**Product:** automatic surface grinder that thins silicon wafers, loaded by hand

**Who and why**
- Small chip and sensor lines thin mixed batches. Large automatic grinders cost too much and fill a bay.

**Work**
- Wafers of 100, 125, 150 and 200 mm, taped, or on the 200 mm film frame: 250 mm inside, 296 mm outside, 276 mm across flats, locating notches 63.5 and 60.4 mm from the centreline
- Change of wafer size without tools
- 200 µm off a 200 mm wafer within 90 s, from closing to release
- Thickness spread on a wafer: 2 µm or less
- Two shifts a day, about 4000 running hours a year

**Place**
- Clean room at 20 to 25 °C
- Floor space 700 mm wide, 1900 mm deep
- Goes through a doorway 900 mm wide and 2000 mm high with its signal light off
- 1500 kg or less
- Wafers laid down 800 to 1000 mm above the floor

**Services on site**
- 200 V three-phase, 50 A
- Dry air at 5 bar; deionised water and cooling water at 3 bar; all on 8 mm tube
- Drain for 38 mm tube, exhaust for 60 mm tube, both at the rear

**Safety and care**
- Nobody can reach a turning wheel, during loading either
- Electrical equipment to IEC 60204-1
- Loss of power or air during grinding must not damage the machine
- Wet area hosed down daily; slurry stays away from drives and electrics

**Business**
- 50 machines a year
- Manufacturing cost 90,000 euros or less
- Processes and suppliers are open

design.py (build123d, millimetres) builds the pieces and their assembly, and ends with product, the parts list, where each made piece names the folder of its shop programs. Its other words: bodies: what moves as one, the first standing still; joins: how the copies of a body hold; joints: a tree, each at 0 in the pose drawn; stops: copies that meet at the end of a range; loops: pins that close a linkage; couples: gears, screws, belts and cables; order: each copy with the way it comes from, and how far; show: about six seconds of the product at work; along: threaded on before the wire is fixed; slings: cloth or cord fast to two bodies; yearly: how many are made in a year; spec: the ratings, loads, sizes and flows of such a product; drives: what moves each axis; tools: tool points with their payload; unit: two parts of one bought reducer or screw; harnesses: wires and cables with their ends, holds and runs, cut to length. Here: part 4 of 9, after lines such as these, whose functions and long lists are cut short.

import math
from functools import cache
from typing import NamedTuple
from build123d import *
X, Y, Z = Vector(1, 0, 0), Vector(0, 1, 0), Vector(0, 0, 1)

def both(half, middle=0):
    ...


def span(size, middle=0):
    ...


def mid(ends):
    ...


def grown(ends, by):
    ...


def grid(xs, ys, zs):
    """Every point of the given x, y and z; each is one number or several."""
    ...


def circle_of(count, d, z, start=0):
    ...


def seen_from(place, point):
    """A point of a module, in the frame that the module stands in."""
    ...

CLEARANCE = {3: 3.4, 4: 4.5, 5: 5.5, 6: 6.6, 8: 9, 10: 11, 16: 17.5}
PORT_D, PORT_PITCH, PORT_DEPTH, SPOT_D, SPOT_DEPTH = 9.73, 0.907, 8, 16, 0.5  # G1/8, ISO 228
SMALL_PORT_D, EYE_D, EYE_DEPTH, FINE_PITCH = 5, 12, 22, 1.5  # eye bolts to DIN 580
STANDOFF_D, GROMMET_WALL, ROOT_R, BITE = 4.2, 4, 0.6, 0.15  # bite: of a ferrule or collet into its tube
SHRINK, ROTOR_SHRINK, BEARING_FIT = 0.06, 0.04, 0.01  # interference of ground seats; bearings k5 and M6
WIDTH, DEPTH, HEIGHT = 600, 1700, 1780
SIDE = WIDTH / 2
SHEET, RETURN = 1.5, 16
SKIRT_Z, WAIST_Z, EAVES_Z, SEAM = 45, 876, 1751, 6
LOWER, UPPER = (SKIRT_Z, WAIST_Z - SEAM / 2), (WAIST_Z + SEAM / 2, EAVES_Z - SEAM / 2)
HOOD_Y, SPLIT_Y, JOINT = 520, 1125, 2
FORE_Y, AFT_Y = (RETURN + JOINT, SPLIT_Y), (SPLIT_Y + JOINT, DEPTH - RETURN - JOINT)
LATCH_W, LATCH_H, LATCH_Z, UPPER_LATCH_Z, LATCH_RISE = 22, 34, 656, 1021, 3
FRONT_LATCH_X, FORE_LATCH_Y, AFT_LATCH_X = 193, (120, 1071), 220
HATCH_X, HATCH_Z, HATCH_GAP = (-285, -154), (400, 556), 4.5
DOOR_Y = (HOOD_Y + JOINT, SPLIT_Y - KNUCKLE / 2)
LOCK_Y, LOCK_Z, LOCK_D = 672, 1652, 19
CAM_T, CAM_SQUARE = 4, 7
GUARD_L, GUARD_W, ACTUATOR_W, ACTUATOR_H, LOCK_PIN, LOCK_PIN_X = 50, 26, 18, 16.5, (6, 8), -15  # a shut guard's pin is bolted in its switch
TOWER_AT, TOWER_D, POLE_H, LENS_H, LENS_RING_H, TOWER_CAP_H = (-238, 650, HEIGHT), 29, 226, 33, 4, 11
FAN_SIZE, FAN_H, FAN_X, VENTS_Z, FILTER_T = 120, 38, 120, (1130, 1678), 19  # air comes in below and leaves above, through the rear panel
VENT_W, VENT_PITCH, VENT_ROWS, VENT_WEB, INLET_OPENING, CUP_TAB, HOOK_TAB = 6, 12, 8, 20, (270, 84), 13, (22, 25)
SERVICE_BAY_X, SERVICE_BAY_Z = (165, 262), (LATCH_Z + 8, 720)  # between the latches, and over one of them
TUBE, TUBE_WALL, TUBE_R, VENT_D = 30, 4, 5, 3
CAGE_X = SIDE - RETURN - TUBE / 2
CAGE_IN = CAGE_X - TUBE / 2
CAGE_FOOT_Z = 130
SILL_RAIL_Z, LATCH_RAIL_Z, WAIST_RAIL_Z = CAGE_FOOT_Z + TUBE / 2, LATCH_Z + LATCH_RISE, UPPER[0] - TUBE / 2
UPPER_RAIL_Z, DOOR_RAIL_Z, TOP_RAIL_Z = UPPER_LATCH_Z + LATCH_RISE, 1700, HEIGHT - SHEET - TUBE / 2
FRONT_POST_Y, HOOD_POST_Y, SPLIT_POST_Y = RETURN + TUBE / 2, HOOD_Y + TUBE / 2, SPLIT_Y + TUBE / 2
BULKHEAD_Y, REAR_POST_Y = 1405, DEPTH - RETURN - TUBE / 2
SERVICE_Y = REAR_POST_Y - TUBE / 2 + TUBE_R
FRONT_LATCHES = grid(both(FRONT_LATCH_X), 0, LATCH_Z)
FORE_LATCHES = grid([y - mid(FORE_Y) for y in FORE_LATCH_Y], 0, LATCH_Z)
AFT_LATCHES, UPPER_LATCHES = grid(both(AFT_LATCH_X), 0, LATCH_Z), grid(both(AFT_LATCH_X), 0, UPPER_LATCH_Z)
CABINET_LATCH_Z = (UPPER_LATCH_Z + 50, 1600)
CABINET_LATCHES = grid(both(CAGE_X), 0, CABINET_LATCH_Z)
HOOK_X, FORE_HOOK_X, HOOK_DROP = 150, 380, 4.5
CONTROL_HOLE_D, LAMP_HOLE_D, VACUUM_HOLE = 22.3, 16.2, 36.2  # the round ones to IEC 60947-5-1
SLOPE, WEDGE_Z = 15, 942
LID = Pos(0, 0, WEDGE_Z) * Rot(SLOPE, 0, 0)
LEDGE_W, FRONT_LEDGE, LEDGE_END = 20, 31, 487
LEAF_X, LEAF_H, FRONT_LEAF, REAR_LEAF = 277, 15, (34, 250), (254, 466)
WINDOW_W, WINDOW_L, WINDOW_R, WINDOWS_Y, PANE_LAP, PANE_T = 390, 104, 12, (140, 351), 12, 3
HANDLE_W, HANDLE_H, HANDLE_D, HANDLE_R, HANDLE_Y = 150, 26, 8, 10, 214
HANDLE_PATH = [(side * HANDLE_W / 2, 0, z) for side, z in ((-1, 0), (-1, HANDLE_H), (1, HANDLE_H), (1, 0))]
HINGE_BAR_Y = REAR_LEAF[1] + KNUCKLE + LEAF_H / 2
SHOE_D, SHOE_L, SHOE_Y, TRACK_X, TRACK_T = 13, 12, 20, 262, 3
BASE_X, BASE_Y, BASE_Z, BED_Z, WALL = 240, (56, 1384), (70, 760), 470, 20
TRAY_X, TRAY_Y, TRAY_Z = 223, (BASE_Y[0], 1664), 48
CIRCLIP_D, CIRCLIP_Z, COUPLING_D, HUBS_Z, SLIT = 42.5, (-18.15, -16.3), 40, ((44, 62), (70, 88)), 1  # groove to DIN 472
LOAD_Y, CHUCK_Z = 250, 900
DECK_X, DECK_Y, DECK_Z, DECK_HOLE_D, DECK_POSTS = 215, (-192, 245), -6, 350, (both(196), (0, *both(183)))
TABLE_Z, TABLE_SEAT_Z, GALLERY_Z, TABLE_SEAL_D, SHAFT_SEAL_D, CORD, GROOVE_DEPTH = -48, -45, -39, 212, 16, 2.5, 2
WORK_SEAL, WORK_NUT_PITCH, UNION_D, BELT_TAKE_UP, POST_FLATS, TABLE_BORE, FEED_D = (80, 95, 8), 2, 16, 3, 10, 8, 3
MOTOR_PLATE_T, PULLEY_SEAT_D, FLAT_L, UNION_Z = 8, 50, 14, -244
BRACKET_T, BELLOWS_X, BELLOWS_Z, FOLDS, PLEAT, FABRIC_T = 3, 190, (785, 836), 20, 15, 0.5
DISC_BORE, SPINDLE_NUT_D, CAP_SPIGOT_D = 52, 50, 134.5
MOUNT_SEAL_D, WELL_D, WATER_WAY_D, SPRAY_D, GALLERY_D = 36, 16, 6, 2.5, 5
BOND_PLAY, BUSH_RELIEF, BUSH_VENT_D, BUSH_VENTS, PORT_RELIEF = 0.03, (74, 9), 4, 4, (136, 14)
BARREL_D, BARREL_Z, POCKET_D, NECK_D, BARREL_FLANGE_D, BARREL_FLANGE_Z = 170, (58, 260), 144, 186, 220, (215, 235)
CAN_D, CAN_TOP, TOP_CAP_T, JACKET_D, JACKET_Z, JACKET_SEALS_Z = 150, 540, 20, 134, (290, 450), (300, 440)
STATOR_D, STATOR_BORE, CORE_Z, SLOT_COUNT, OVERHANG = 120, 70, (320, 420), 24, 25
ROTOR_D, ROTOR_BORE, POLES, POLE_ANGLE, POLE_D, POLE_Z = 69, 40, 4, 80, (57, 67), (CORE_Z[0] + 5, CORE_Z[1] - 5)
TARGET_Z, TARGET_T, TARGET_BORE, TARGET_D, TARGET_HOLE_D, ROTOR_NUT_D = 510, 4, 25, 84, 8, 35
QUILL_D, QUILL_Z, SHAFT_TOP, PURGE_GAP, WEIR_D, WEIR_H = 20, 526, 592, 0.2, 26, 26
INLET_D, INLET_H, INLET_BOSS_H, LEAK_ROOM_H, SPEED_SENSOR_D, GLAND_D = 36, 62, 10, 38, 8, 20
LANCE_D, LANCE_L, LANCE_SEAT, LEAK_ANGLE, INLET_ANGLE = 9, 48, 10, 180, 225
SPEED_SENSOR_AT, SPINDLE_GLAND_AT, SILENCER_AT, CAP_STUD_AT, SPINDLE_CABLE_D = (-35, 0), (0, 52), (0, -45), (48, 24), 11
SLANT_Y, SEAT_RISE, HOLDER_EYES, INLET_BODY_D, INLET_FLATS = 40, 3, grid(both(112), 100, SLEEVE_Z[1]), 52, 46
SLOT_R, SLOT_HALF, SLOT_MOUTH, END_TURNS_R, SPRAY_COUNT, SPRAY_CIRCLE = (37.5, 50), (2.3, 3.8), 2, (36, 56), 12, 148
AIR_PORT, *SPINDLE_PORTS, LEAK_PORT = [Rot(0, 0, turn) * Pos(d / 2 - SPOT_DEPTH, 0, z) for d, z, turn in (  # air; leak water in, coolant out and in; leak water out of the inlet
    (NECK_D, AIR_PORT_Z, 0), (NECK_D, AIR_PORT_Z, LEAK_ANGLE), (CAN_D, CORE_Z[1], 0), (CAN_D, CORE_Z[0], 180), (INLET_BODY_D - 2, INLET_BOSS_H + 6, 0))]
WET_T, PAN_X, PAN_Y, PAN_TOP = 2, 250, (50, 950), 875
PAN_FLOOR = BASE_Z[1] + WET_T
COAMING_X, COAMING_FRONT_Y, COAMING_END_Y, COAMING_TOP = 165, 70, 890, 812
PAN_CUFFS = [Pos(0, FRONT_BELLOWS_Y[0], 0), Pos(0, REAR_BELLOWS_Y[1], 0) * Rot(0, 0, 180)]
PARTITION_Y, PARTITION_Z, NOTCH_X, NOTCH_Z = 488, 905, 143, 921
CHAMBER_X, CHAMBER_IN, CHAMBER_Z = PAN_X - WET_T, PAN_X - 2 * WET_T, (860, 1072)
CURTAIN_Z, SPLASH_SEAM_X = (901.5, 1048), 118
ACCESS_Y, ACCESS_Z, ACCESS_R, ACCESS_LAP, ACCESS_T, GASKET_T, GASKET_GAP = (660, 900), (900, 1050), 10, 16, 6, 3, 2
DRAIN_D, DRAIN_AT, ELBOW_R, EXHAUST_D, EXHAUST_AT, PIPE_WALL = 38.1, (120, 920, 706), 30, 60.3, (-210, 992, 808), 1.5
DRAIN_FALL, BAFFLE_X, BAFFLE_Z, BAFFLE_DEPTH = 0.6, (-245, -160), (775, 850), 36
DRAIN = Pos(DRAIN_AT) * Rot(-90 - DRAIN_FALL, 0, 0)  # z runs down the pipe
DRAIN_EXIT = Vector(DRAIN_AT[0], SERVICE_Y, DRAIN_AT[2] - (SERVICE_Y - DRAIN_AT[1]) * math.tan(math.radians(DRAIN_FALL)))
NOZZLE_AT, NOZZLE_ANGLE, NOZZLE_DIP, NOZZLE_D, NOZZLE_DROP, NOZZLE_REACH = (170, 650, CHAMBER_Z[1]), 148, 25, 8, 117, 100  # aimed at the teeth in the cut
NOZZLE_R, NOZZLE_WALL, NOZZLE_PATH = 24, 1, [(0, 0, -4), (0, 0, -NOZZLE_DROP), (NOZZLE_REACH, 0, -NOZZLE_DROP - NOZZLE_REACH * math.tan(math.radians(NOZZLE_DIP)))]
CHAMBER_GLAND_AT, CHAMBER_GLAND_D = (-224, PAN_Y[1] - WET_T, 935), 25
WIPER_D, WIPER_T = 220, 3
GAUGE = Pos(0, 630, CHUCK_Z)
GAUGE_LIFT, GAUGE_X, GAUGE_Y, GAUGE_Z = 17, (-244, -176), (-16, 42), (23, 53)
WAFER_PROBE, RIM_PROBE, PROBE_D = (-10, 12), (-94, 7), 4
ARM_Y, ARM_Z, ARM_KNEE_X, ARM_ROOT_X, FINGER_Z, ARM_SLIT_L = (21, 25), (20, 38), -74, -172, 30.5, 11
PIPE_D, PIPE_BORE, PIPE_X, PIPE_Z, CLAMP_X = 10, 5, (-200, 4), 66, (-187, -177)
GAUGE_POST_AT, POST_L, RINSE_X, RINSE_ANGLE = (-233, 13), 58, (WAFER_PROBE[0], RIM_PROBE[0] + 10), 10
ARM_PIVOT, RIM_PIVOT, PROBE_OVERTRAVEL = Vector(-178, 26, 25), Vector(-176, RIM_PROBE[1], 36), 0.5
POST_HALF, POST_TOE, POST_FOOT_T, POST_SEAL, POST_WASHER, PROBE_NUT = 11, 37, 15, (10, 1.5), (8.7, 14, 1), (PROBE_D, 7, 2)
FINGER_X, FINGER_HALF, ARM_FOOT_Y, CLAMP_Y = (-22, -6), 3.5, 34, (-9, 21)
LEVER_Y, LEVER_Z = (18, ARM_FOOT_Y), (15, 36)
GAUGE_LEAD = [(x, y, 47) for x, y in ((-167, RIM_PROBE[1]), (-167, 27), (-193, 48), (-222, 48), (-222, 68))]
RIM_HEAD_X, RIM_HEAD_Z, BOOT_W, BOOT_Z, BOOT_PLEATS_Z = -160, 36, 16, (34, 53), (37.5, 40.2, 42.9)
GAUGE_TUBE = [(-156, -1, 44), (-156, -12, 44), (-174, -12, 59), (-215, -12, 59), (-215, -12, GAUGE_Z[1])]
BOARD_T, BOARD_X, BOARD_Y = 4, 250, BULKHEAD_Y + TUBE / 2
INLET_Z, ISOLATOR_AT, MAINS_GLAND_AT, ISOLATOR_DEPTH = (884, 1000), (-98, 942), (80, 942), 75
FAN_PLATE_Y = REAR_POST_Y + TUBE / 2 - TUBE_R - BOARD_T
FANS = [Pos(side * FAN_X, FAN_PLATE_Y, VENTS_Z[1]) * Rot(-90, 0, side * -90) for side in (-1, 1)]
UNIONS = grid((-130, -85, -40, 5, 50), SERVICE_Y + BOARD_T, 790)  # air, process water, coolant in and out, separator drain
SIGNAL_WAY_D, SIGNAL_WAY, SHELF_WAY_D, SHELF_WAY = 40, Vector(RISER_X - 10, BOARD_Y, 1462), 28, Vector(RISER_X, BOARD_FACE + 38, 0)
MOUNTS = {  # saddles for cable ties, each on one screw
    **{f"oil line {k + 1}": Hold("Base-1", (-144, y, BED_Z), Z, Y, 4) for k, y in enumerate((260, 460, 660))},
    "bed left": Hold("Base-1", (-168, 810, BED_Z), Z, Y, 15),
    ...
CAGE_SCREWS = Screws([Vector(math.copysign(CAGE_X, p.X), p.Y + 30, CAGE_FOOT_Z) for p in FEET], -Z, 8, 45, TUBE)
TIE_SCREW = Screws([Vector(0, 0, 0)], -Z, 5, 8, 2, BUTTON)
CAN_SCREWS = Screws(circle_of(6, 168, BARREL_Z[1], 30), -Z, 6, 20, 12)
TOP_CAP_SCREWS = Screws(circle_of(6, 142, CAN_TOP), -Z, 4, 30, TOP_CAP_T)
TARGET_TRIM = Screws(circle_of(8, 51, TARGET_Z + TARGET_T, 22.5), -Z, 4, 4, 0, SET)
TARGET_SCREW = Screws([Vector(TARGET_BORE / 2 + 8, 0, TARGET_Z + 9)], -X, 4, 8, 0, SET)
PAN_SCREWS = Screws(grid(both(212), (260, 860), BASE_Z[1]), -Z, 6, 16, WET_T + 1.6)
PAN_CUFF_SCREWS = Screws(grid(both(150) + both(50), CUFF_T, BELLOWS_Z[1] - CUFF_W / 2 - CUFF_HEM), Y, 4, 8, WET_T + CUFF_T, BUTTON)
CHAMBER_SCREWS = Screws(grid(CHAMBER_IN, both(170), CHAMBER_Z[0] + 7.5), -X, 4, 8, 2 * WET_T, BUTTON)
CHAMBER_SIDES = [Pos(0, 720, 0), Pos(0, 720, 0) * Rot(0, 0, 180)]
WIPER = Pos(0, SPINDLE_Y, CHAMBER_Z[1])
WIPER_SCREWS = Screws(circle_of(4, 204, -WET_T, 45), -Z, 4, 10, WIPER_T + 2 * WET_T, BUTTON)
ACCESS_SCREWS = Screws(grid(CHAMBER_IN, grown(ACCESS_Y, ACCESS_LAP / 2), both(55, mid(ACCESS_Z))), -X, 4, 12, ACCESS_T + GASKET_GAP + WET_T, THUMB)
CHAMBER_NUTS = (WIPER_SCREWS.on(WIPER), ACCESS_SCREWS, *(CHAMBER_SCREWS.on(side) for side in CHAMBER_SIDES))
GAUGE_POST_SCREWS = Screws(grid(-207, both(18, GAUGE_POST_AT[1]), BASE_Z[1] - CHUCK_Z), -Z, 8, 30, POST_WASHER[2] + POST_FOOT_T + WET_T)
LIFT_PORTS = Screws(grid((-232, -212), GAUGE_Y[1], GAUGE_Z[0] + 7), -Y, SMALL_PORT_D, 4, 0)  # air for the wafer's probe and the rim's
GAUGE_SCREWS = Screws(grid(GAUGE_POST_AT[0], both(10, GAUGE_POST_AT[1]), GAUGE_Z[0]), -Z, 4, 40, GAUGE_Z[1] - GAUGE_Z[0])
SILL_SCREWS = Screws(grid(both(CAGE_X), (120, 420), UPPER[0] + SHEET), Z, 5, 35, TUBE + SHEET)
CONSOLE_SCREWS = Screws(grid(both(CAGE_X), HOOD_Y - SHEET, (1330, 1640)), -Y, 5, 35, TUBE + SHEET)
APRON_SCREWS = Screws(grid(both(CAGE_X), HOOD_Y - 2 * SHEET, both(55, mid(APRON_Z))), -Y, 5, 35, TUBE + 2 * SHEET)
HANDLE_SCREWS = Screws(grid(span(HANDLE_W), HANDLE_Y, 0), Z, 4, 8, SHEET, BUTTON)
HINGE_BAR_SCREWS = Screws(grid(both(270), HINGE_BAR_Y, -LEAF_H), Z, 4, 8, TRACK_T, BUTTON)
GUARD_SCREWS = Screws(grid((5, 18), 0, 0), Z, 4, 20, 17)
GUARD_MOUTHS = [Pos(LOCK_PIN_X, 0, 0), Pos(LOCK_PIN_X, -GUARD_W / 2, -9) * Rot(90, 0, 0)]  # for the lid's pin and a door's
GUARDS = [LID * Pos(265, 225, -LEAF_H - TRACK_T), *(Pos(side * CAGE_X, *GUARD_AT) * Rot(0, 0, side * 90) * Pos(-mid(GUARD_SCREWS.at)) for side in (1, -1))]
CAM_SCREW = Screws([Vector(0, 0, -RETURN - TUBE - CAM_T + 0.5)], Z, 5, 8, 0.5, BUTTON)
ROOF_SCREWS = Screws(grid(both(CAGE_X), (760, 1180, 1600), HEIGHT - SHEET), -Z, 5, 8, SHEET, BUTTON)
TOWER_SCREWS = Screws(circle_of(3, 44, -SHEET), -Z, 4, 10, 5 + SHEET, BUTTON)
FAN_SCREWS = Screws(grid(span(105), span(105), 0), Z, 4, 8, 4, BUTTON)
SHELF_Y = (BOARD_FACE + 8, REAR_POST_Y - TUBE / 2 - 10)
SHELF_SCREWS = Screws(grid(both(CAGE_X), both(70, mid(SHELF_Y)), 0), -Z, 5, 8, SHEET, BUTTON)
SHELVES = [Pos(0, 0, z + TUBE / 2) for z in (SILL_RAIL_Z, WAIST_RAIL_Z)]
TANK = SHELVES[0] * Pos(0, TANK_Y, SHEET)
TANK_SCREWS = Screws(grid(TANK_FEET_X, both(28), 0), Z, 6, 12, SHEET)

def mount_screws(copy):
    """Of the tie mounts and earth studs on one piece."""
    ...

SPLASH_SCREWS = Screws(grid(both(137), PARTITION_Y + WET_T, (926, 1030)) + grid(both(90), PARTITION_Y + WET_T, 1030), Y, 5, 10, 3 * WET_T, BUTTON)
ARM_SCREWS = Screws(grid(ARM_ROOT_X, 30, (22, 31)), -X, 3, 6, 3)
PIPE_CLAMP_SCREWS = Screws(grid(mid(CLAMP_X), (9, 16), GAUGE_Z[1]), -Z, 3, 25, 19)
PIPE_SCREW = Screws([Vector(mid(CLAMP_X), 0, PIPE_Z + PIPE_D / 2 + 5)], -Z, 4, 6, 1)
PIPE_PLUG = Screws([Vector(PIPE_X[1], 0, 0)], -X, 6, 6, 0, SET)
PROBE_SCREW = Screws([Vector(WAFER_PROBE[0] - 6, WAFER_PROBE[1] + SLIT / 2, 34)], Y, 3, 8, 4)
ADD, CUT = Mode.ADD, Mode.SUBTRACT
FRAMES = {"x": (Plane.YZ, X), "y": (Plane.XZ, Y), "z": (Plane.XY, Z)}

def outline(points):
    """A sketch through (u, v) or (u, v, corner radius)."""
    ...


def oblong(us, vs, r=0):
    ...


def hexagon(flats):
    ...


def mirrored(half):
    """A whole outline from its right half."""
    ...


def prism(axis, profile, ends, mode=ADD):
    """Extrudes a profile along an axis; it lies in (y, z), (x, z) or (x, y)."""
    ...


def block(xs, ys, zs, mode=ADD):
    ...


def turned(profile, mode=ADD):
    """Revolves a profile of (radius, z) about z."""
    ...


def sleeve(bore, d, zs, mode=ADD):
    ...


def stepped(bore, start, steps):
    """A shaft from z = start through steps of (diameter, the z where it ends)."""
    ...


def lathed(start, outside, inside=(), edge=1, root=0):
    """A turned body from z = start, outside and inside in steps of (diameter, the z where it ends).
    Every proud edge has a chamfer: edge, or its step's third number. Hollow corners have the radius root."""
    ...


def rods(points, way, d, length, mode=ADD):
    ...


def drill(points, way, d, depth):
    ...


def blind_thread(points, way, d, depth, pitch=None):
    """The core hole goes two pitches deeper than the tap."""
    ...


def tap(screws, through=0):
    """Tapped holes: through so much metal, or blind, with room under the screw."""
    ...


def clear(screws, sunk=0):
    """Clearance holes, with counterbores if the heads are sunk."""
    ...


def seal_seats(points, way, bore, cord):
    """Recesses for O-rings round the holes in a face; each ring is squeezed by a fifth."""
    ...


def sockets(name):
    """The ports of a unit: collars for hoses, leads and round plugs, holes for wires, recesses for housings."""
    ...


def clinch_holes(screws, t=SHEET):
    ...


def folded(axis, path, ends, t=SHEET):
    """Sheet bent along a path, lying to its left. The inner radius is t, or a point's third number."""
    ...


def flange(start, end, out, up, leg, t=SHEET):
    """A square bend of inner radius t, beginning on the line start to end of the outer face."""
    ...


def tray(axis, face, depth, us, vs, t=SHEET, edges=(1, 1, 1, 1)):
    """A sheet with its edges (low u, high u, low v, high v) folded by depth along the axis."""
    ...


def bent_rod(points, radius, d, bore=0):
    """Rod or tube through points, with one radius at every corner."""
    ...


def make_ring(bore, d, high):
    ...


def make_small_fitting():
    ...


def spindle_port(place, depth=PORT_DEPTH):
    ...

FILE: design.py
def make_motor_housing():
    """The coolant ports open into chamfered reliefs, so that the jacket's lower O-ring passes them untouched."""
    foot, (relief, wide) = BARREL_Z[1], PORT_RELIEF
    reliefs = [step for z in CORE_Z for step in ((JACKET_D, z - wide / 2), (relief, z + wide / 2))]
    with BuildPart() as housing:
        lathed(foot - 4, [(POCKET_D - 0.04, foot), (NECK_D, foot + CAN_SCREWS.grip), (CAN_D, CAN_TOP, 0.5)],
               [(JACKET_D - 8, JACKET_Z[0], 0.5), *reliefs, (JACKET_D, JACKET_Z[1] + 2), (CAP_SPIGOT_D, CAN_TOP, 0.5)])
        for place in SPINDLE_PORTS[1:]:
            spindle_port(place)
        clear(CAN_SCREWS)
        tap(TOP_CAP_SCREWS)
    return housing.part


def make_water_jacket():
    """The coolant runs round its waist between two O-rings; the stator stands on the shoulder in its bore."""
    land, groove = JACKET_D + SHRINK, JACKET_D - 2 * GROOVE_DEPTH
    low, high = (span(3.4, z) for z in JACKET_SEALS_Z)
    with BuildPart() as jacket:
        lathed(JACKET_Z[0], [(land, low[0]), (groove, low[1]), (land, CORE_Z[0] - 10), (JACKET_D - 8, CORE_Z[1] + 10), (land, high[0]), (groove, high[1]), (land, JACKET_Z[1])],
               [(STATOR_D - 4, CORE_Z[0]), (STATOR_D, JACKET_Z[1], 1)], 0.4)
    return jacket.part


def stator_slots(liner):
    (inner, outer), (narrow, wide) = grown(SLOT_R, -liner), (half - liner for half in SLOT_HALF)
    with BuildSketch() as slots:
        with PolarLocations(0, SLOT_COUNT):
            Polygon((inner, -narrow), (outer, -wide), (outer, wide), (inner, narrow), align=None)
    return slots.sketch


def make_stator_core():
    with BuildPart() as core:
        sleeve(STATOR_BORE, STATOR_D + SHRINK, CORE_Z)
        prism("z", stator_slots(0), CORE_Z, CUT)
        with Locations((0, 0, mid(CORE_Z))), PolarLocations(STATOR_BORE / 2 + 1, SLOT_COUNT):
            Box(2 * SLOT_MOUTH, SLOT_MOUTH, CORE_Z[1] - CORE_Z[0], mode=CUT)
    return core.part


def make_winding():
    """A PTC thermistor is tied into its upper end turns."""
    with BuildPart() as winding:
        for zs in ((CORE_Z[0] - OVERHANG, CORE_Z[0]), (CORE_Z[1], CORE_Z[1] + OVERHANG)):
            turned(oblong(END_TURNS_R, zs, 1.5))
        prism("z", stator_slots(0.2), CORE_Z)
    return winding.part


def make_rotor_hub():
    """It slides onto the shaft cold. Its lock nut clamps it with 12 kN, which carries 30 Nm against the motor's 8.8."""
    with BuildPart() as hub:
        lathed(CORE_Z[0], [(POLE_D[1] + ROTOR_SHRINK, POLE_Z[0]), (POLE_D[0] - 0.1, POLE_Z[1] + 0.2), (POLE_D[1] + ROTOR_SHRINK, CORE_Z[1])], [(ROTOR_BORE, CORE_Z[1])], 0.5)
    return hub.part


def make_rotor_magnet():
    with BuildPart() as magnet:
        revolve(Rot(0, 0, -POLE_ANGLE / 2) * (Plane.XZ * outline(oblong([d / 2 for d in POLE_D], POLE_Z))), Axis.Z, POLE_ANGLE)
    return magnet.part


def make_rotor_sleeve():
    """Warmed to 90 C and shrunk onto the hub's collars, it holds the magnets in at full speed."""
    return make_ring(POLE_D[1], ROTOR_D, CORE_Z[1] - CORE_Z[0])


def make_speed_target():
    with BuildPart() as target:
        lathed(TARGET_Z, [(TARGET_D, TARGET_Z + TARGET_T), (TARGET_BORE + 16, TARGET_Z + 14)], [(TARGET_BORE, TARGET_Z + 14, 0.8)], 0.5)
        drill(circle_of(2, 2 * SPEED_SENSOR_AT[0], TARGET_Z), Z, TARGET_HOLE_D, TARGET_T)
        tap(TARGET_SCREW, through=10)
        tap(TARGET_TRIM, through=TARGET_T)
    return target.part


def make_speed_sensor():
    with BuildPart() as sensor:
        stepped(0, 0, [(SPEED_SENSOR_D, 55), (6.5, 65)])
    return sensor.part


def make_top_cap():
    """The quill runs free in a collar that stands up into the water inlet as a weir. The upper bearing's spent air
    blows up through that gap and keeps the spray from the motor; the rest of it leaves by the silencer."""
    low, top = CAN_TOP - 4, CAN_TOP + TOP_CAP_T
    with BuildPart() as cap:
        lathed(low, [(CAP_SPIGOT_D - 0.05, CAN_TOP), (CAN_D, top, 0.5), (INLET_D - 2.4, top + 3), (INLET_D, top + INLET_BOSS_H), (WEIR_D, top + WEIR_H)],
               [(QUILL_D + 2 * PURGE_GAP, top + WEIR_H, 0.5)], 0.8)
        for at, d in ((SPEED_SENSOR_AT, SPEED_SENSOR_D), (SPINDLE_GLAND_AT, GLAND_D), (SILENCER_AT, PORT_D), (CAP_STUD_AT, TIE_SCREW.d)):
            drill([(*at, top)], -Z, d, top - low)
        clear(TOP_CAP_SCREWS)
    return cap.part


def make_water_inlet():
    """A hood over the quill, outside the motor. What splashes back past the lance gathers round the weir and runs off by the port in its side."""
    with BuildPart() as inlet:
        lathed(0, [(INLET_BODY_D, INLET_H)], [(INLET_D, INLET_BOSS_H + 3, 0), (INLET_D - FINE_PITCH, LEAK_ROOM_H, 0), (LANCE_D + 0.1, LEAK_ROOM_H + LANCE_SEAT, 0), (WATER_WAY_D, INLET_H, 0)])
        blind_thread([Z * INLET_H], -Z, PORT_D, PORT_DEPTH, PORT_PITCH)
        with Locations(LEAK_PORT):
            drill([(0, 0, 0)], X, SPOT_D, INLET_BODY_D)
            drill([(0, 0, 0)], -X, PORT_D, INLET_D / 2)
        for side in (-1, 1):
            block((side * INLET_FLATS / 2, side * INLET_BODY_D), span(INLET_BODY_D), (INLET_H - FLAT_L, INLET_H), CUT)
    return inlet.part


def make_lance():
    """It reaches into the quill's bore without touching it."""
    return make_ring(WATER_WAY_D, LANCE_D, LANCE_L)

# Pan and chamber


def make_pan():
    with BuildPart() as pan:
        tray("z", BASE_Z[1], PAN_TOP - BASE_Z[1], both(PAN_X), PAN_Y, WET_T)
        for y in (PAN_Y[0], PAN_Y[1] - WET_T):  # the walls meet at the corners, for welding
            block(both(PAN_X - WET_T - 0.2), (y, y + WET_T), (PAN_FLOOR + WET_T, PAN_TOP))
        for x in (-PAN_X, PAN_X - WET_T):
            block((x, x + WET_T), (PAN_Y[0] + WET_T + 0.2, PAN_Y[1] - WET_T - 0.2), (PAN_FLOOR + WET_T, PAN_TOP))
        prism("z", oblong(both(COAMING_X), (COAMING_FRONT_Y, COAMING_END_Y), 3), (BASE_Z[1], PAN_FLOOR), CUT)
        drill([(*DRAIN_AT[:2], BASE_Z[1])], Z, DRAIN_D + 0.2, WET_T)
        drill([(EXHAUST_AT[0], PAN_Y[1], EXHAUST_AT[2])], -Y, EXHAUST_D + 0.2, WET_T)
        for screws in (PAN_SCREWS, GAUGE_POST_SCREWS.on(GAUGE), PAN_CUFF_SCREWS.on(PAN_CUFFS[0]), *(CHAMBER_SCREWS.on(side) for side in CHAMBER_SIDES)):
            clear(screws)
    return pan.part


def make_coaming():
    with BuildPart() as coaming:
        block(span(WET_T), (COAMING_FRONT_Y, COAMING_END_Y), (PAN_FLOOR, COAMING_TOP))
    return coaming.part


def make_coaming_front():
    with BuildPart() as front:
        block(both(COAMING_X + WET_T), (COAMING_FRONT_Y - WET_T, COAMING_FRONT_Y), (PAN_FLOOR, COAMING_TOP))
    return front.part


def make_mist_baffle():
    """A pocket over the exhaust's mouth. Air comes in over its edge, 88 above the floor; drops run back through its lower corners."""
    with BuildPart() as baffle:
        tray("y", PAN_Y[1] - WET_T - BAFFLE_DEPTH, BAFFLE_DEPTH, BAFFLE_X, BAFFLE_Z, edges=(1, 1, 1, 0))
    return baffle.part


def make_coaming_end():
    with BuildPart() as end:
        prism("y", mirrored([(COAMING_X + 5, PAN_FLOOR), (BELLOWS_X, BELLOWS_Z[0]), (BELLOWS_X, BELLOWS_Z[1], 3)]), (COAMING_END_Y, COAMING_END_Y + WET_T))
        clear(PAN_CUFF_SCREWS.on(PAN_CUFFS[1]))
    return end.part


def make_pipe(d, length):
    return make_ring(d - 2 * PIPE_WALL, d, length)


def make_drain_spigot():
    return make_pipe(DRAIN_D, PAN_FLOOR - DRAIN_AT[2] - ELBOW_R)


def make_drain_pipe():
    return make_pipe(DRAIN_D, DEPTH - DRAIN_AT[1] - ELBOW_R - 1)


def make_exhaust_spigot():
    return make_pipe(EXHAUST_D, EXHAUST_AT[1] - PAN_Y[1])


def make_exhaust_pipe():
    return make_pipe(EXHAUST_D, DEPTH - EXHAUST_AT[1])


def make_drain_elbow():
    with BuildPart() as elbow:
        bent_rod([(0, 0, ELBOW_R + 20), (0, 0, 0), seen_from(DRAIN, Z * (ELBOW_R + 25)) - DRAIN.position], ELBOW_R, DRAIN_D + 8, DRAIN_D)
    return elbow.part


def make_hose_clip(d):
    with BuildPart() as clip:
        sleeve(d, d + 1.4, span(9))
        rods([(d / 2 + 4.2, -8, 0)], Y, 8, 16)
        rods([(d / 2 + 4.2, 8, 0)], Y, 7, 5)
    return clip.part


def make_grommet(d, t=BOARD_T):
    with BuildPart() as grommet:
        stepped(d, -2, [(d + GROMMET_WALL + 2, 0), (d + GROMMET_WALL, t), (d + GROMMET_WALL + 4, t + 2)])
    return grommet.part


def make_chamber():
    x, (low, top) = CHAMBER_X, CHAMBER_Z
    with BuildPart() as chamber:
        folded("y", [(x, low), (x, top), (-x, top), (-x, low)], (PARTITION_Y + WET_T, PAN_Y[1] - 2 * WET_T), WET_T)
        prism("x", oblong(ACCESS_Y, ACCESS_Z, ACCESS_R), (x - WET_T, x), CUT)
        drill([WIPER.position], -Z, BARREL_D + 10, WET_T)
        drill([NOZZLE_AT], -Z, UNION_D + 0.5, WET_T)
        for screws in CHAMBER_NUTS:
            clinch_holes(screws, WET_T)
    return chamber.part


def make_chamber_back():
    with BuildPart() as back:
        prism("y", mirrored([(CHAMBER_X, CHAMBER_Z[0]), (CHAMBER_X, CHAMBER_Z[1], 2 * WET_T)]), (PAN_Y[1] - 2 * WET_T, PAN_Y[1] - WET_T))
        drill([CHAMBER_GLAND_AT], -Y, CHAMBER_GLAND_D + 0.5, WET_T)
    return back.part


def make_partition():
    edge = [(NOTCH_X, NOTCH_Z), (NOTCH_X, PARTITION_Z), (DECK_X + 4, PARTITION_Z), (DECK_X + 4, CHAMBER_Z[0]), (CHAMBER_X, CHAMBER_Z[0]), (CHAMBER_X, CHAMBER_Z[1], 2 * WET_T)]
    with BuildPart() as partition:
        prism("y", mirrored(edge), (PARTITION_Y, PARTITION_Y + WET_T))
        clinch_holes(SPLASH_SCREWS, WET_T)
    return partition.part


def make_curtain():
    with BuildPart() as curtain:
        prism("y", oblong(both(CHAMBER_X), CURTAIN_Z), (PARTITION_Y - WET_T, PARTITION_Y))
        clear(SPLASH_SCREWS)
    return curtain.part


def splash_plate(xs):
    """Clamps the curtain; its lip drips forward onto the deck."""
    back = PARTITION_Y - WET_T
    with BuildPart() as plate:
        folded("x", [(back - 9, PARTITION_Z), (back, PARTITION_Z + 9), (back, CURTAIN_Z[1])], xs, WET_T)
        clear(SPLASH_SCREWS)
    return plate.part


def other_hand(piece):
    with BuildPart() as other:
        mirror(piece, Plane.YZ)
    return other.part


def make_middle_splash_plate():
    return splash_plate(both(SPLASH_SEAM_X - 0.5))


def make_right_splash_plate():
    return splash_plate((SPLASH_SEAM_X + 0.5, SIDE - 4))


def make_left_splash_plate():
    return other_hand(make_right_splash_plate())


def make_wiper():
    """Its lip is drawn free: it presses 0.3 on the barrel all round."""
    with BuildPart() as wiper:
        sleeve(BARREL_D - 1.1, WIPER_D, (0, WIPER_T))
        clear(WIPER_SCREWS)
    return wiper.part


def make_wiper_ring():
    with BuildPart() as ring:
        sleeve(BARREL_D + 14, WIPER_D, (WIPER_T, WIPER_T + WET_T))
        clear(WIPER_SCREWS)
    return ring.part


def access_blank(xs):
    prism("x", oblong(grown(ACCESS_Y, ACCESS_LAP), grown(ACCESS_Z, ACCESS_LAP), ACCESS_LAP / 2), xs)
    clear(ACCESS_SCREWS)


def make_access_gasket():
    """Closed-cell EPDM, drawn at its free thickness; the cover squeezes it by a third."""
    xs = (CHAMBER_X, CHAMBER_X + GASKET_T)
    with BuildPart() as gasket:
        access_blank(xs)
        prism("x", oblong(ACCESS_Y, ACCESS_Z, ACCESS_R), xs, CUT)
    return gasket.part


def make_access_cover():
    with BuildPart() as cover:
        access_blank((CHAMBER_X + GASKET_GAP, CHAMBER_X + GASKET_GAP + ACCESS_T))
    return cover.part


def make_wheel_nozzle():
    with BuildPart() as nozzle:
        bent_rod(NOZZLE_PATH, NOZZLE_R, NOZZLE_D, NOZZLE_D - 2 * NOZZLE_WALL)
    return nozzle.part


# Thickness gauge


def make_gauge_post():
    """It is screwed through the pan to the base, and holds the gauge head rigidly."""
    floor, (x, y) = PAN_FLOOR - CHUCK_Z, GAUGE_POST_AT
    (back, face), toe, instep = both(POST_HALF, x), x + POST_TOE, floor + POST_FOOT_T
    with BuildPart() as post:
        prism("y", [(back, floor), (toe, floor), (toe, instep), (face, instep), (face, GAUGE_Z[0]), (back, GAUGE_Z[0])], span(POST_L, y))
        clear(GAUGE_POST_SCREWS)
        seal_seats([p + Z * WET_T for p in GAUGE_POST_SCREWS.at], Z, *POST_SEAL)
        tap(GAUGE_SCREWS)
    return post.part


def make_gauge_head():
    """Sealed. Inside it, air lifts each probe's lever, and a spring lowers it against a dashpot."""
    (back, face), (near, far) = GAUGE_X, GAUGE_Y
    with BuildPart() as head:
        prism("z", [(face, near), (face, far - 16), (face - 20, far), (back, far), (back, near)], GAUGE_Z)
        block((face - 7, face), grown(LEVER_Y, 0.05), grown(LEVER_Z, 2), CUT)
        clear(GAUGE_SCREWS)
        tap(LIFT_PORTS, through=5.5)
        tap(PIPE_CLAMP_SCREWS, through=8)
    return head.part


def make_gauge_lever():
    """The end of the sprung lever, which takes the arm."""
    with BuildPart() as lever:
        block((GAUGE_X[1], ARM_ROOT_X), LEVER_Y, LEVER_Z)
        rods([(ARM_PIVOT.X, LEVER_Y[0], ARM_PIVOT.Z)], Y, 8, LEVER_Y[1] - LEVER_Y[0])
        tap(ARM_SCREWS, through=4)
    return lever.part


def make_gauge_throttle():
    """Its needle meters the air out, so that the probe comes down at 5 mm/s."""
    with BuildPart() as throttle:
        add(make_small_fitting())
        rods([(0, -3, 8)], -Y, 5, 6)
    return throttle.part


def probe_swing(pivot, probe, height):
    """The angle that brings a probe's tip down to a height over the chuck."""
    reach, drop = probe[0] - pivot.X, pivot.Z - GAUGE_LIFT
    return round(math.degrees(math.asin((pivot.Z - height) / math.hypot(reach, drop)) - math.atan2(drop, reach)), 2)


def make_rim_head():
    x, y = RIM_PROBE
    with BuildPart() as head:
        prism("y", [(x + 6, RIM_HEAD_Z), (x + 6, 39.5), (x - 9, 39.5), (x - 9, 53, 2), (-139, 53), (-139, 47), (RIM_HEAD_X, 47), (RIM_HEAD_X, RIM_HEAD_Z)], (-1, 16))
        drill([(x, y, RIM_HEAD_Z)], Z, PROBE_D, 4)
        drill(grid((-109, -120.5, -132), y, 53), -Z, 8, 1)
        rods([(-149, 9, 47)], Z, 8, 5)
        rods([(-142.5, 13, 47), (-156, 4, 47)], Z, 4, 3)
        drill([(-149, 9, 52)], -Z, 4, 3)
    return head.part


def make_gauge_cap():
    with BuildPart() as cap:
        turned([(0, 0), (2.5, 0), (2.5, 9, 1.8), (0.5, 9), (0.5, 10), (0, 10)])
    return cap.part


def make_gauge_boot():
    """The rim head's pleated rubber boot, with the lead that runs from it round the gauge head."""
    ys, xs = span(BOOT_W, RIM_PROBE[1]), (GAUGE_X[1], RIM_HEAD_X)
    with BuildPart() as boot:
        prism("x", oblong(ys, BOOT_Z, 6), xs)
        with Locations(*grid(mid(xs), ys, BOOT_PLEATS_Z)):
            Box(xs[1] - xs[0], 1.6, 1.6, rotation=(45, 0, 0), mode=CUT)
        bent_rod(GAUGE_LEAD, 10, 6)
        sockets("Gauge boot")
    return boot.part


def make_gauge_tube():
    """Takes the rim probe's lifting air on from the gauge head."""
    with BuildPart() as tube:
        bent_rod(GAUGE_TUBE, 5, 3, 2)
    return tube.part


def make_gauge_arm():
    (x, y), (root, tip) = WAFER_PROBE, FINGER_X
    near, far = both(FINGER_HALF, y)
    plan = [(ARM_ROOT_X, ARM_Y[0]), (ARM_KNEE_X, ARM_Y[0]), (root, near), (tip, near), (tip, far), (root, far), (ARM_KNEE_X, ARM_Y[1]),
            (ARM_ROOT_X + ARM_SCREWS.grip, ARM_Y[1], 2.2), (ARM_ROOT_X + ARM_SCREWS.grip, ARM_FOOT_Y), (ARM_ROOT_X, ARM_FOOT_Y)]
    with BuildPart() as arm:
        prism("z", plan, (ARM_Z[0] - 1, ARM_Z[1]))
        block((ARM_KNEE_X, 0), (0, ARM_FOOT_Y), (0, FINGER_Z), CUT)
        drill([(x, y, FINGER_Z)], Z, PROBE_D, 10)
        clear(ARM_SCREWS)
        block((x - ARM_SLIT_L, 0), span(SLIT, y), ARM_Z, CUT)
        clear(PROBE_SCREW)
        tap(PROBE_SCREW, through=3)
    return arm.part


def make_probe(length):
    """A diamond-tipped contact, set for height by its head: the rim's is threaded M4 and locked by a nut, the wafer's is clamped."""
    with BuildPart() as probe:
        turned([(0, 0), (PROBE_D / 2, 0, 1.5), (PROBE_D / 2, length), (0, length)])
        prism("z", hexagon(5.5), (length - 4, length))
    return probe.part


def make_pipe_clamp():
    with BuildPart() as clamp:
        block(CLAMP_X, CLAMP_Y, (GAUGE_Z[1], PIPE_SCREW.at[0].Z))
        drill([(CLAMP_X[0], 0, PIPE_Z)], X, PIPE_D + 0.1, CLAMP_X[1] - CLAMP_X[0])
        clear(PIPE_CLAMP_SCREWS, sunk=4)
        tap(PIPE_SCREW, through=6)
    return clamp.part


def make_gauge_pipe():
    """Plugged at its end; a slanted hole beside each probe rinses the track that it runs on."""
    with BuildPart() as pipe:
        rods([(PIPE_X[0], 0, 0)], X, PIPE_D, PIPE_X[1] - PIPE_X[0])
        drill([(PIPE_X[0], 0, 0)], X, PIPE_BORE, PIPE_X[1] - PIPE_X[0])
        drill(grid(RINSE_X, 0, 0), -Z.rotate(Axis.X, RINSE_ANGLE), SPRAY_D, PIPE_D)
        tap(PIPE_PLUG, through=8)
    return pipe.part


def make_pipe_union():
    with BuildPart() as union:
        prism("z", hexagon(15), (2, 10))
        stepped(0, 0, [(13, 10), (14, 12), (16, 28), (13, 30)])
        sleeve(0, 8, (0, 30), CUT)
        sleeve(0, PIPE_D - BITE, (0, 9), CUT)
    return union.part


def make_stem_elbow():
    """Its stem points to +x, its socket to +y."""
    with BuildPart() as elbow:
        rods([(0, 0, 0)], X, 8, 24)
        rods([(0, -7, 0)], Y, 14, 29)
        drill([(0, 0, 0)], X, 5, 24)
        drill([(0, -4, 0)], Y, 8, 26)
    return elbow.part


# Cage. Each member lies on its own axis, at its true place along it, so that one piece serves left and right


def member(axis, ends, *holes):
    """holes: (stations along it, the way across, diameter), through both walls; 4 and 5 are tapped. One without holes has a vent for welding."""
    with BuildPart() as tube:
        prism(axis, oblong(span(TUBE), span(TUBE), TUBE_R), ends)
        prism(axis, oblong(span(TUBE - 2 * TUBE_WALL), span(TUBE - 2 * TUBE_WALL), TUBE_R - TUBE_WALL), ends, CUT)
        for stations, way, d in holes or [([ends[0] + TUBE], Y, VENT_D)]:
            drill([FRAMES[axis][1] * s - way * TUBE / 2 for s in stations], way, d, TUBE)
    return tube.part


def between(a, b):
    return a + TUBE / 2, b - TUBE / 2


def stations(screws, way):
    return sorted({round(p.dot(way), 3) for p in screws.at})


def mount_stations(copy, way):
    return [Vector(hold.at).dot(way) for hold in MOUNTS.values() if hold.on == copy]


def make_front_post():
    return member("z", (CAGE_FOOT_Z, UPPER[0]))


def make_rear_post():
    return member("z", (CAGE_FOOT_Z, HEIGHT - SHEET), ([z + LATCH_RISE for z in CABINET_LATCH_Z], Y, 5))


def make_hood_post():
    return member("z", between(WAIST_RAIL_Z, TOP_RAIL_Z), (stations(CONSOLE_SCREWS, Z) + stations(APRON_SCREWS, Z), Y, CLEARANCE[5]), (mount_stations("Hood post-2", Z), X, 5))


def make_door_post():
    return member("z", between(WAIST_RAIL_Z, TOP_RAIL_Z), (mount_stations("Door post-2", Z), X, 5))


def make_long_strut():
    return member("z", between(SILL_RAIL_Z, LATCH_RAIL_Z))


def make_short_strut():
    return member("z", between(LATCH_RAIL_Z, WAIST_RAIL_Z))


def make_sill_rail():
    return member("y", between(FRONT_POST_Y, REAR_POST_Y), (stations(CAGE_SCREWS, Y), Z, CLEARANCE[8]), (stations(SHELF_SCREWS, Y), Z, 5))


def make_latch_rail():
    return member("y", between(FRONT_POST_Y, REAR_POST_Y), (FORE_LATCH_Y + both(AFT_LATCH_X, mid(AFT_Y)), X, 5))


def make_waist_rail():
    return member("y", between(FRONT_POST_Y, REAR_POST_Y), (stations(SILL_SCREWS, Y), Z, CLEARANCE[5]), (stations(SHELF_SCREWS, Y) + mount_stations("Waist rail-2", Y), Z, 5))


def make_top_rail():
    return member("y", (HOOD_Y, REAR_POST_Y - TUBE / 2), (stations(ROOF_SCREWS, Y), Z, 5))


def make_upper_rail():
    return member("y", between(SPLIT_POST_Y, REAR_POST_Y), (both(AFT_LATCH_X, mid(AFT_Y)), X, 5))


def make_door_rail():
    return member("y", between(HOOD_POST_Y, SPLIT_POST_Y), (stations(GUARD_SCREWS.on(GUARDS[1]), Y), Z, 4))


def make_cross_rail():
    return member("x", both(CAGE_IN), (both(FRONT_LATCH_X), Y, 5))


def make_service_plate():
    with BuildPart() as plate:
        prism("y", oblong(both(CAGE_IN), between(LATCH_RAIL_Z, WAIST_RAIL_Z)), (SERVICE_Y, SERVICE_Y + BOARD_T))
        drill(UNIONS, -Y, UNION_D + 0.5, BOARD_T)
        for (x, _, z), d in ((DRAIN_EXIT, DRAIN_D), (EXHAUST_AT, EXHAUST_D)):
            drill([(x, SERVICE_Y, z)], Y, d + GROMMET_WALL, BOARD_T)
    return plate.part


def make_inlet_plate():
    with BuildPart() as plate:
        prism("y", oblong(both(CAGE_IN), INLET_Z), (SERVICE_Y, SERVICE_Y + BOARD_T))
        for (x, z), d in ((ISOLATOR_AT, CONTROL_HOLE_D), (MAINS_GLAND_AT, 32.5)):
            drill([(x, SERVICE_Y, z)], Y, d, BOARD_T)
        tap(*mount_screws("Inlet plate-1"), through=BOARD_T)
    return plate.part


def make_inlet_collar():
    """One of two halves, which close the way from the rear panel's opening into the cabinet."""
    x, z = (size / 2 + 2 * SHEET for size in INLET_OPENING)
    with BuildPart() as collar:
        folded("y", [(x, 0.1), (x, z), (-x, z), (-x, 0.1)], (SERVICE_Y + BOARD_T, DEPTH - SHEET - 0.5))
    return collar.part


def make_fan_plate():
    with BuildPart() as plate:
        prism("y", oblong(both(CAGE_IN), span(FAN_SIZE + 16, VENTS_Z[1])), (FAN_PLATE_Y, FAN_PLATE_Y + BOARD_T))
        drill([fan.position for fan in FANS], Y, FAN_SIZE - 6, BOARD_T)
        tap(FAN_SCREWS.on(*FANS), through=BOARD_T)
    return plate.part


def make_shelf():
    """The floor of the electrics' compartment."""
    with BuildPart() as shelf:
        tray("z", 0, RETURN, both(CAGE_X + 12), SHELF_Y, edges=(0, 0, 1, 1))
        for x in both(CAGE_X):  # notches for the panels' hooks
            prism("z", oblong(span(70, x), span(50, mid(AFT_Y) + HOOK_X), 6), (0, SHEET), CUT)
        drill([SHELF_WAY], Z, SHELF_WAY_D + GROMMET_WALL, SHEET)
        clear(SHELF_SCREWS)
    return shelf.part


def make_utility_shelf():
    """Carries the air reservoir. What leaks onto it falls through a slot at either end into the drip tray."""
    with BuildPart() as shelf:
        add(make_shelf())
        for x in both(TRAY_X - 40):
            prism("z", oblong(span(WALL, x), grown(SHELF_Y, -9), 5), (0, SHEET), CUT)
        clear(TANK_SCREWS.on(SHELVES[0].inverse() * TANK))
    return shelf.part


# Panels


def panel(wide, zs, latches):
    tray("y", 0, RETURN, span(wide), zs)
    for at in latches:
        prism("y", oblong(span(LATCH_W, at.X), span(LATCH_H, at.Z), 1.5), (0, SHEET), CUT)


def make_front_panel():
    with BuildPart() as front:
        panel(WIDTH, LOWER, FRONT_LATCHES)
        prism("y", oblong(HATCH_X, HATCH_Z, 1.5), (0, SHEET), CUT)
    return front.part


def make_hatch():
    xs, zs = ((low + HATCH_GAP, high - HATCH_GAP) for low, high in (HATCH_X, HATCH_Z))
    with BuildPart() as hatch:
        prism("y", oblong(xs, zs, 1.5), (0, SHEET))
    return hatch.part


def make_hatch_catch():
    with BuildPart() as catch:
        prism("y", oblong((-16, 24), span(30), 2), (0, 12))
    return catch.part


def make_right_side_panel():
    with BuildPart() as side:
        panel(FORE_Y[1] - FORE_Y[0], LOWER, FORE_LATCHES)
    return side.part


def make_left_side_panel():
    return other_hand(make_right_side_panel())


def make_lower_aft_panel():
    with BuildPart() as side:
        panel(AFT_Y[1] - AFT_Y[0], LOWER, AFT_LATCHES)
    return side.part


def make_upper_aft_panel():
    with BuildPart() as side:
        panel(AFT_Y[1] - AFT_Y[0], UPPER, UPPER_LATCHES)
    return side.part


def make_lower_rear_panel():
    """Unions, drain and exhaust lie in a bay that is open at the top: their clips are reached in it, and the panel comes off with all lines connected."""
    (half, wide), (low, step) = SERVICE_BAY_X, SERVICE_BAY_Z
    with BuildPart() as rear:
        panel(WIDTH, LOWER, FRONT_LATCHES)
        prism("y", [(-half, HEIGHT), (-half, low, 8), (half, low, 8), (half, step, 8), (wide, step, 8), (wide, HEIGHT)], (0, RETURN), CUT)
    return rear.part


def vents(at, columns, length):
    with BuildSketch() as slots:
        with Locations(*at), GridLocations(length + VENT_WEB, VENT_PITCH, columns, VENT_ROWS):
            SlotOverall(length, VENT_W)
    return slots.sketch


def make_upper_rear_panel():
    with BuildPart() as rear:
        panel(WIDTH, UPPER, CABINET_LATCHES)
        prism("y", oblong(span(INLET_OPENING[0]), span(INLET_OPENING[1], mid(INLET_Z)), 8), (0, SHEET), CUT)
        prism("y", vents([(0, z) for z in VENTS_Z], 4, 80), (0, SHEET), CUT)
    return rear.part


def make_vent_filter():
    """A mat behind the bars of its frame."""
    with BuildPart() as mat:
        prism("y", oblong(span(410), span(116), 4), (0, FILTER_T))
        for x in range(-150, 151, 100):
            block(span(92, x), (FILTER_T - 2, FILTER_T), span(98), CUT)
    return mat.part


def make_right_door():
    with BuildPart() as door:
        tray("y", 0, RETURN, span(DOOR_Y[1] - DOOR_Y[0]), UPPER, edges=(1, 0, 1, 1))
        drill([(LOCK_Y - mid(DOOR_Y), 0, LOCK_Z)], Y, LOCK_D + 0.2, SHEET)
    return door.part


def make_left_door():
    return other_hand(make_right_door())


def make_roof():
    with BuildPart() as roof:
        tray("z", HEIGHT, EAVES_Z + SEAM / 2 - HEIGHT, both(SIDE), (HOOD_Y + 1, DEPTH), edges=(1, 1, 0, 1))
        drill([TOWER_AT], -Z, 16, SHEET)
        clinch_holes(TOWER_SCREWS.on(Pos(TOWER_AT)))
        clear(ROOF_SCREWS)
    return roof.part


def make_latch_cup():
    """Bridges a panel's opening from behind and lies on the cage; its screw is reached through the opening."""
    z = LATCH_H / 2 + 2 * SHEET
    with BuildPart() as cup:
        folded("x", [(2 * SHEET, -z - CUP_TAB), (2 * SHEET, -z), (RETURN, -z), (RETURN, z), (2 * SHEET, z), (2 * SHEET, z + CUP_TAB)], span(LATCH_W + 2))
        with BuildSketch(Plane.XZ):
            with Locations((0, LATCH_RISE - 4)):
                SlotCenterToCenter(8, CLEARANCE[5], rotation=90)
        extrude(amount=-RETURN, mode=CUT)
    return cup.part


def make_panel_hook():
    """z = 0 is the top of the rail that it hangs on."""
    with BuildPart() as hook:
        folded("z", [(0, RETURN + TUBE + 8), (0, SHEET), (HOOK_TAB[0], SHEET)], (-HOOK_DROP, HOOK_TAB[1]))
        block((0, SHEET), (RETURN - 0.3, RETURN + TUBE + 0.3), (-HOOK_DROP, 0), CUT)
    return hook.part


def make_lock_body():
    with BuildPart() as body:
        turned([(6.05, 1 - RETURN - TUBE), (LOCK_D / 2, 1 - RETURN - TUBE), (LOCK_D / 2, 0), (12, 0), (11, 3), (6.05, 3)])
    return body.part


def make_lock_barrel():
    back = -RETURN - TUBE
    with BuildPart() as barrel:
        sleeve(0, 12, (back, 3))
        prism("z", oblong(span(CAM_SQUARE), span(CAM_SQUARE), 1), (CAM_SCREW.at[0].Z, back))
        block(span(2), span(8), (-3, 3), CUT)
        tap(CAM_SCREW, through=10)
    return barrel.part


def make_lock_cam():
    zs = (-RETURN - TUBE - CAM_T, -RETURN - TUBE)
    with BuildPart() as cam:
        prism("z", oblong(span(18), (-9, DOOR_RAIL_Z - LOCK_Z), 5), zs)
        prism("z", oblong(span(CAM_SQUARE + 0.2), span(CAM_SQUARE + 0.2), 0.5), zs, CUT)
    return cam.part


def make_guard_switch():
    with BuildPart() as switch:
        prism("z", oblong(span(GUARD_L), span(GUARD_W), 3), (-GUARD_SCREWS.grip, 0))
        clear(GUARD_SCREWS)
        with Locations(*GUARD_MOUTHS):
            drill([(0, 0, 0)], -Z, LOCK_PIN[0] + 3, LOCK_PIN[1] + 1)
        sockets("Guard switch")
    return switch.part


def make_guard_actuator():
    d, length = LOCK_PIN
    with BuildPart() as actuator:
        prism("z", oblong(span(ACTUATOR_W), span(ACTUATOR_W), 2), (-ACTUATOR_H, 0))
        lathed(-ACTUATOR_H - length, [(d, 3 - ACTUATOR_H - length), (d - 2, -ACTUATOR_H, 0)], edge=0.8)
    return actuator.part


def make_tower_pole():
    with BuildPart() as pole:
        stepped(TOWER_D - 5, 0, [(56, 5), (TOWER_D - 1, POLE_H)])
        sleeve(0, TOWER_D, (0, 5))
        clear(TOWER_SCREWS)
        sockets("Tower pole")
    return pole.part


def make_tower_cap():
    with BuildPart() as cap:
        turned([(0, 0), (TOWER_D / 2, 0), (TOWER_D / 2, TOWER_CAP_H, 2), (0, TOWER_CAP_H)])
    return cap.part


def make_fan():
    with BuildPart() as fan:
        prism("z", oblong(span(FAN_SIZE), span(FAN_SIZE), 6), (-FAN_H, 0))
        sleeve(46, FAN_SIZE - 5, (-FAN_H, 0), CUT)
        with Locations(Rot(0, 0, 45), Rot(0, 0, -45)):
            block(span(FAN_SIZE), span(5), (-FAN_H, 4 - FAN_H))
        with Locations((0, 0, -FAN_H / 2 + 2)), PolarLocations(36, 7):
            Box(38, 26, 1.5, rotation=(50, 0, 0))
        clear(FAN_SCREWS, sunk=FAN_H)
        sockets("Fan")
    return fan.part


# Wedge and lid


def on_slope(along, above=0):
    point = seen_from(LID, (0, along, above))
    return point.Y, point.Z


def make_sill():
    """The wedge's floor: it lies on the cage and drips into the pan."""
    x, rear = SIDE - SHEET, PARTITION_Y - WET_T
    with BuildPart() as sill:
        prism("z", mirrored([(x, SHEET), (x, rear), (DECK_X + 7, rear), (DECK_X + 7, PAN_Y[0] + 4, 5)]), (UPPER[0], UPPER[0] + SHEET))
        clinch_holes(SILL_SCREWS)
    return sill.part


def make_wedge_front():
    with BuildPart() as front:
        folded("x", [on_slope(FRONT_LEDGE), (0, WEDGE_Z), (0, UPPER[0])], both(SIDE))
    return front.part


def make_right_cheek():
    bend = -2 * SHEET
    top = on_slope(LEDGE_END, bend)
    nose = top[1] - (top[0] - SHEET) * math.tan(math.radians(SLOPE))
    with BuildPart() as cheek:
        prism("x", [(SHEET, UPPER[0]), (HOOD_Y, UPPER[0]), (HOOD_Y, top[1]), top, (SHEET, nose)], (SIDE - SHEET, SIDE))
        flange(Vector(SIDE, *on_slope(FRONT_LEDGE + 0.2, bend)), Vector(SIDE, *top), seen_from(LID, Z) - LID.position, -X, LEDGE_W)
    return cheek.part


def make_left_cheek():
    return other_hand(make_right_cheek())

def make_right_track():
    wall = SIDE - SHEET
    with BuildPart() as track:
        folded("y", [(wall, -LEAF_H - 18), (wall, -LEAF_H), (TRACK_X, -LEAF_H)], (8, HINGE_BAR_Y + LEAF_H / 2), TRACK_T)
        clear(HINGE_BAR_SCREWS)
        tap(GUARD_SCREWS.on(LID.inverse() * GUARDS[0]), through=TRACK_T)
    return track.part


def make_left_track():
    return other_hand(make_right_track())


def make_hinge_bar():
    with BuildPart() as bar:
        block(both(LEAF_X + 2), span(LEAF_H), span(LEAF_H))
        tap(HINGE_BAR_SCREWS.on(Pos(0, -HINGE_BAR_Y, LEAF_H / 2)))
    return bar.part


def lid_leaf(ys, window_y):
    tray("z", 0, -LEAF_H, both(LEAF_X), ys)
    prism("z", oblong(span(WINDOW_W), span(WINDOW_L, window_y), WINDOW_R), (-SHEET, 0), CUT)


def make_front_leaf():
    with BuildPart() as leaf:
        lid_leaf(FRONT_LEAF, WINDOWS_Y[0])
        clear(HANDLE_SCREWS)
    return leaf.part


def make_rear_leaf():
    with BuildPart() as leaf:
        lid_leaf(REAR_LEAF, WINDOWS_Y[1])
    return leaf.part


def make_pane():
    with BuildPart() as pane:
        prism("z", oblong(span(WINDOW_W + 2 * PANE_LAP), span(WINDOW_L + 2 * PANE_LAP), WINDOW_R), (-PANE_T, 0))
    return pane.part


def make_handle():
    with BuildPart() as handle:
        bent_rod(HANDLE_PATH, HANDLE_R, HANDLE_D)
        tap(HANDLE_SCREWS.on(Pos(0, -HANDLE_Y, 0)))
    return handle.part
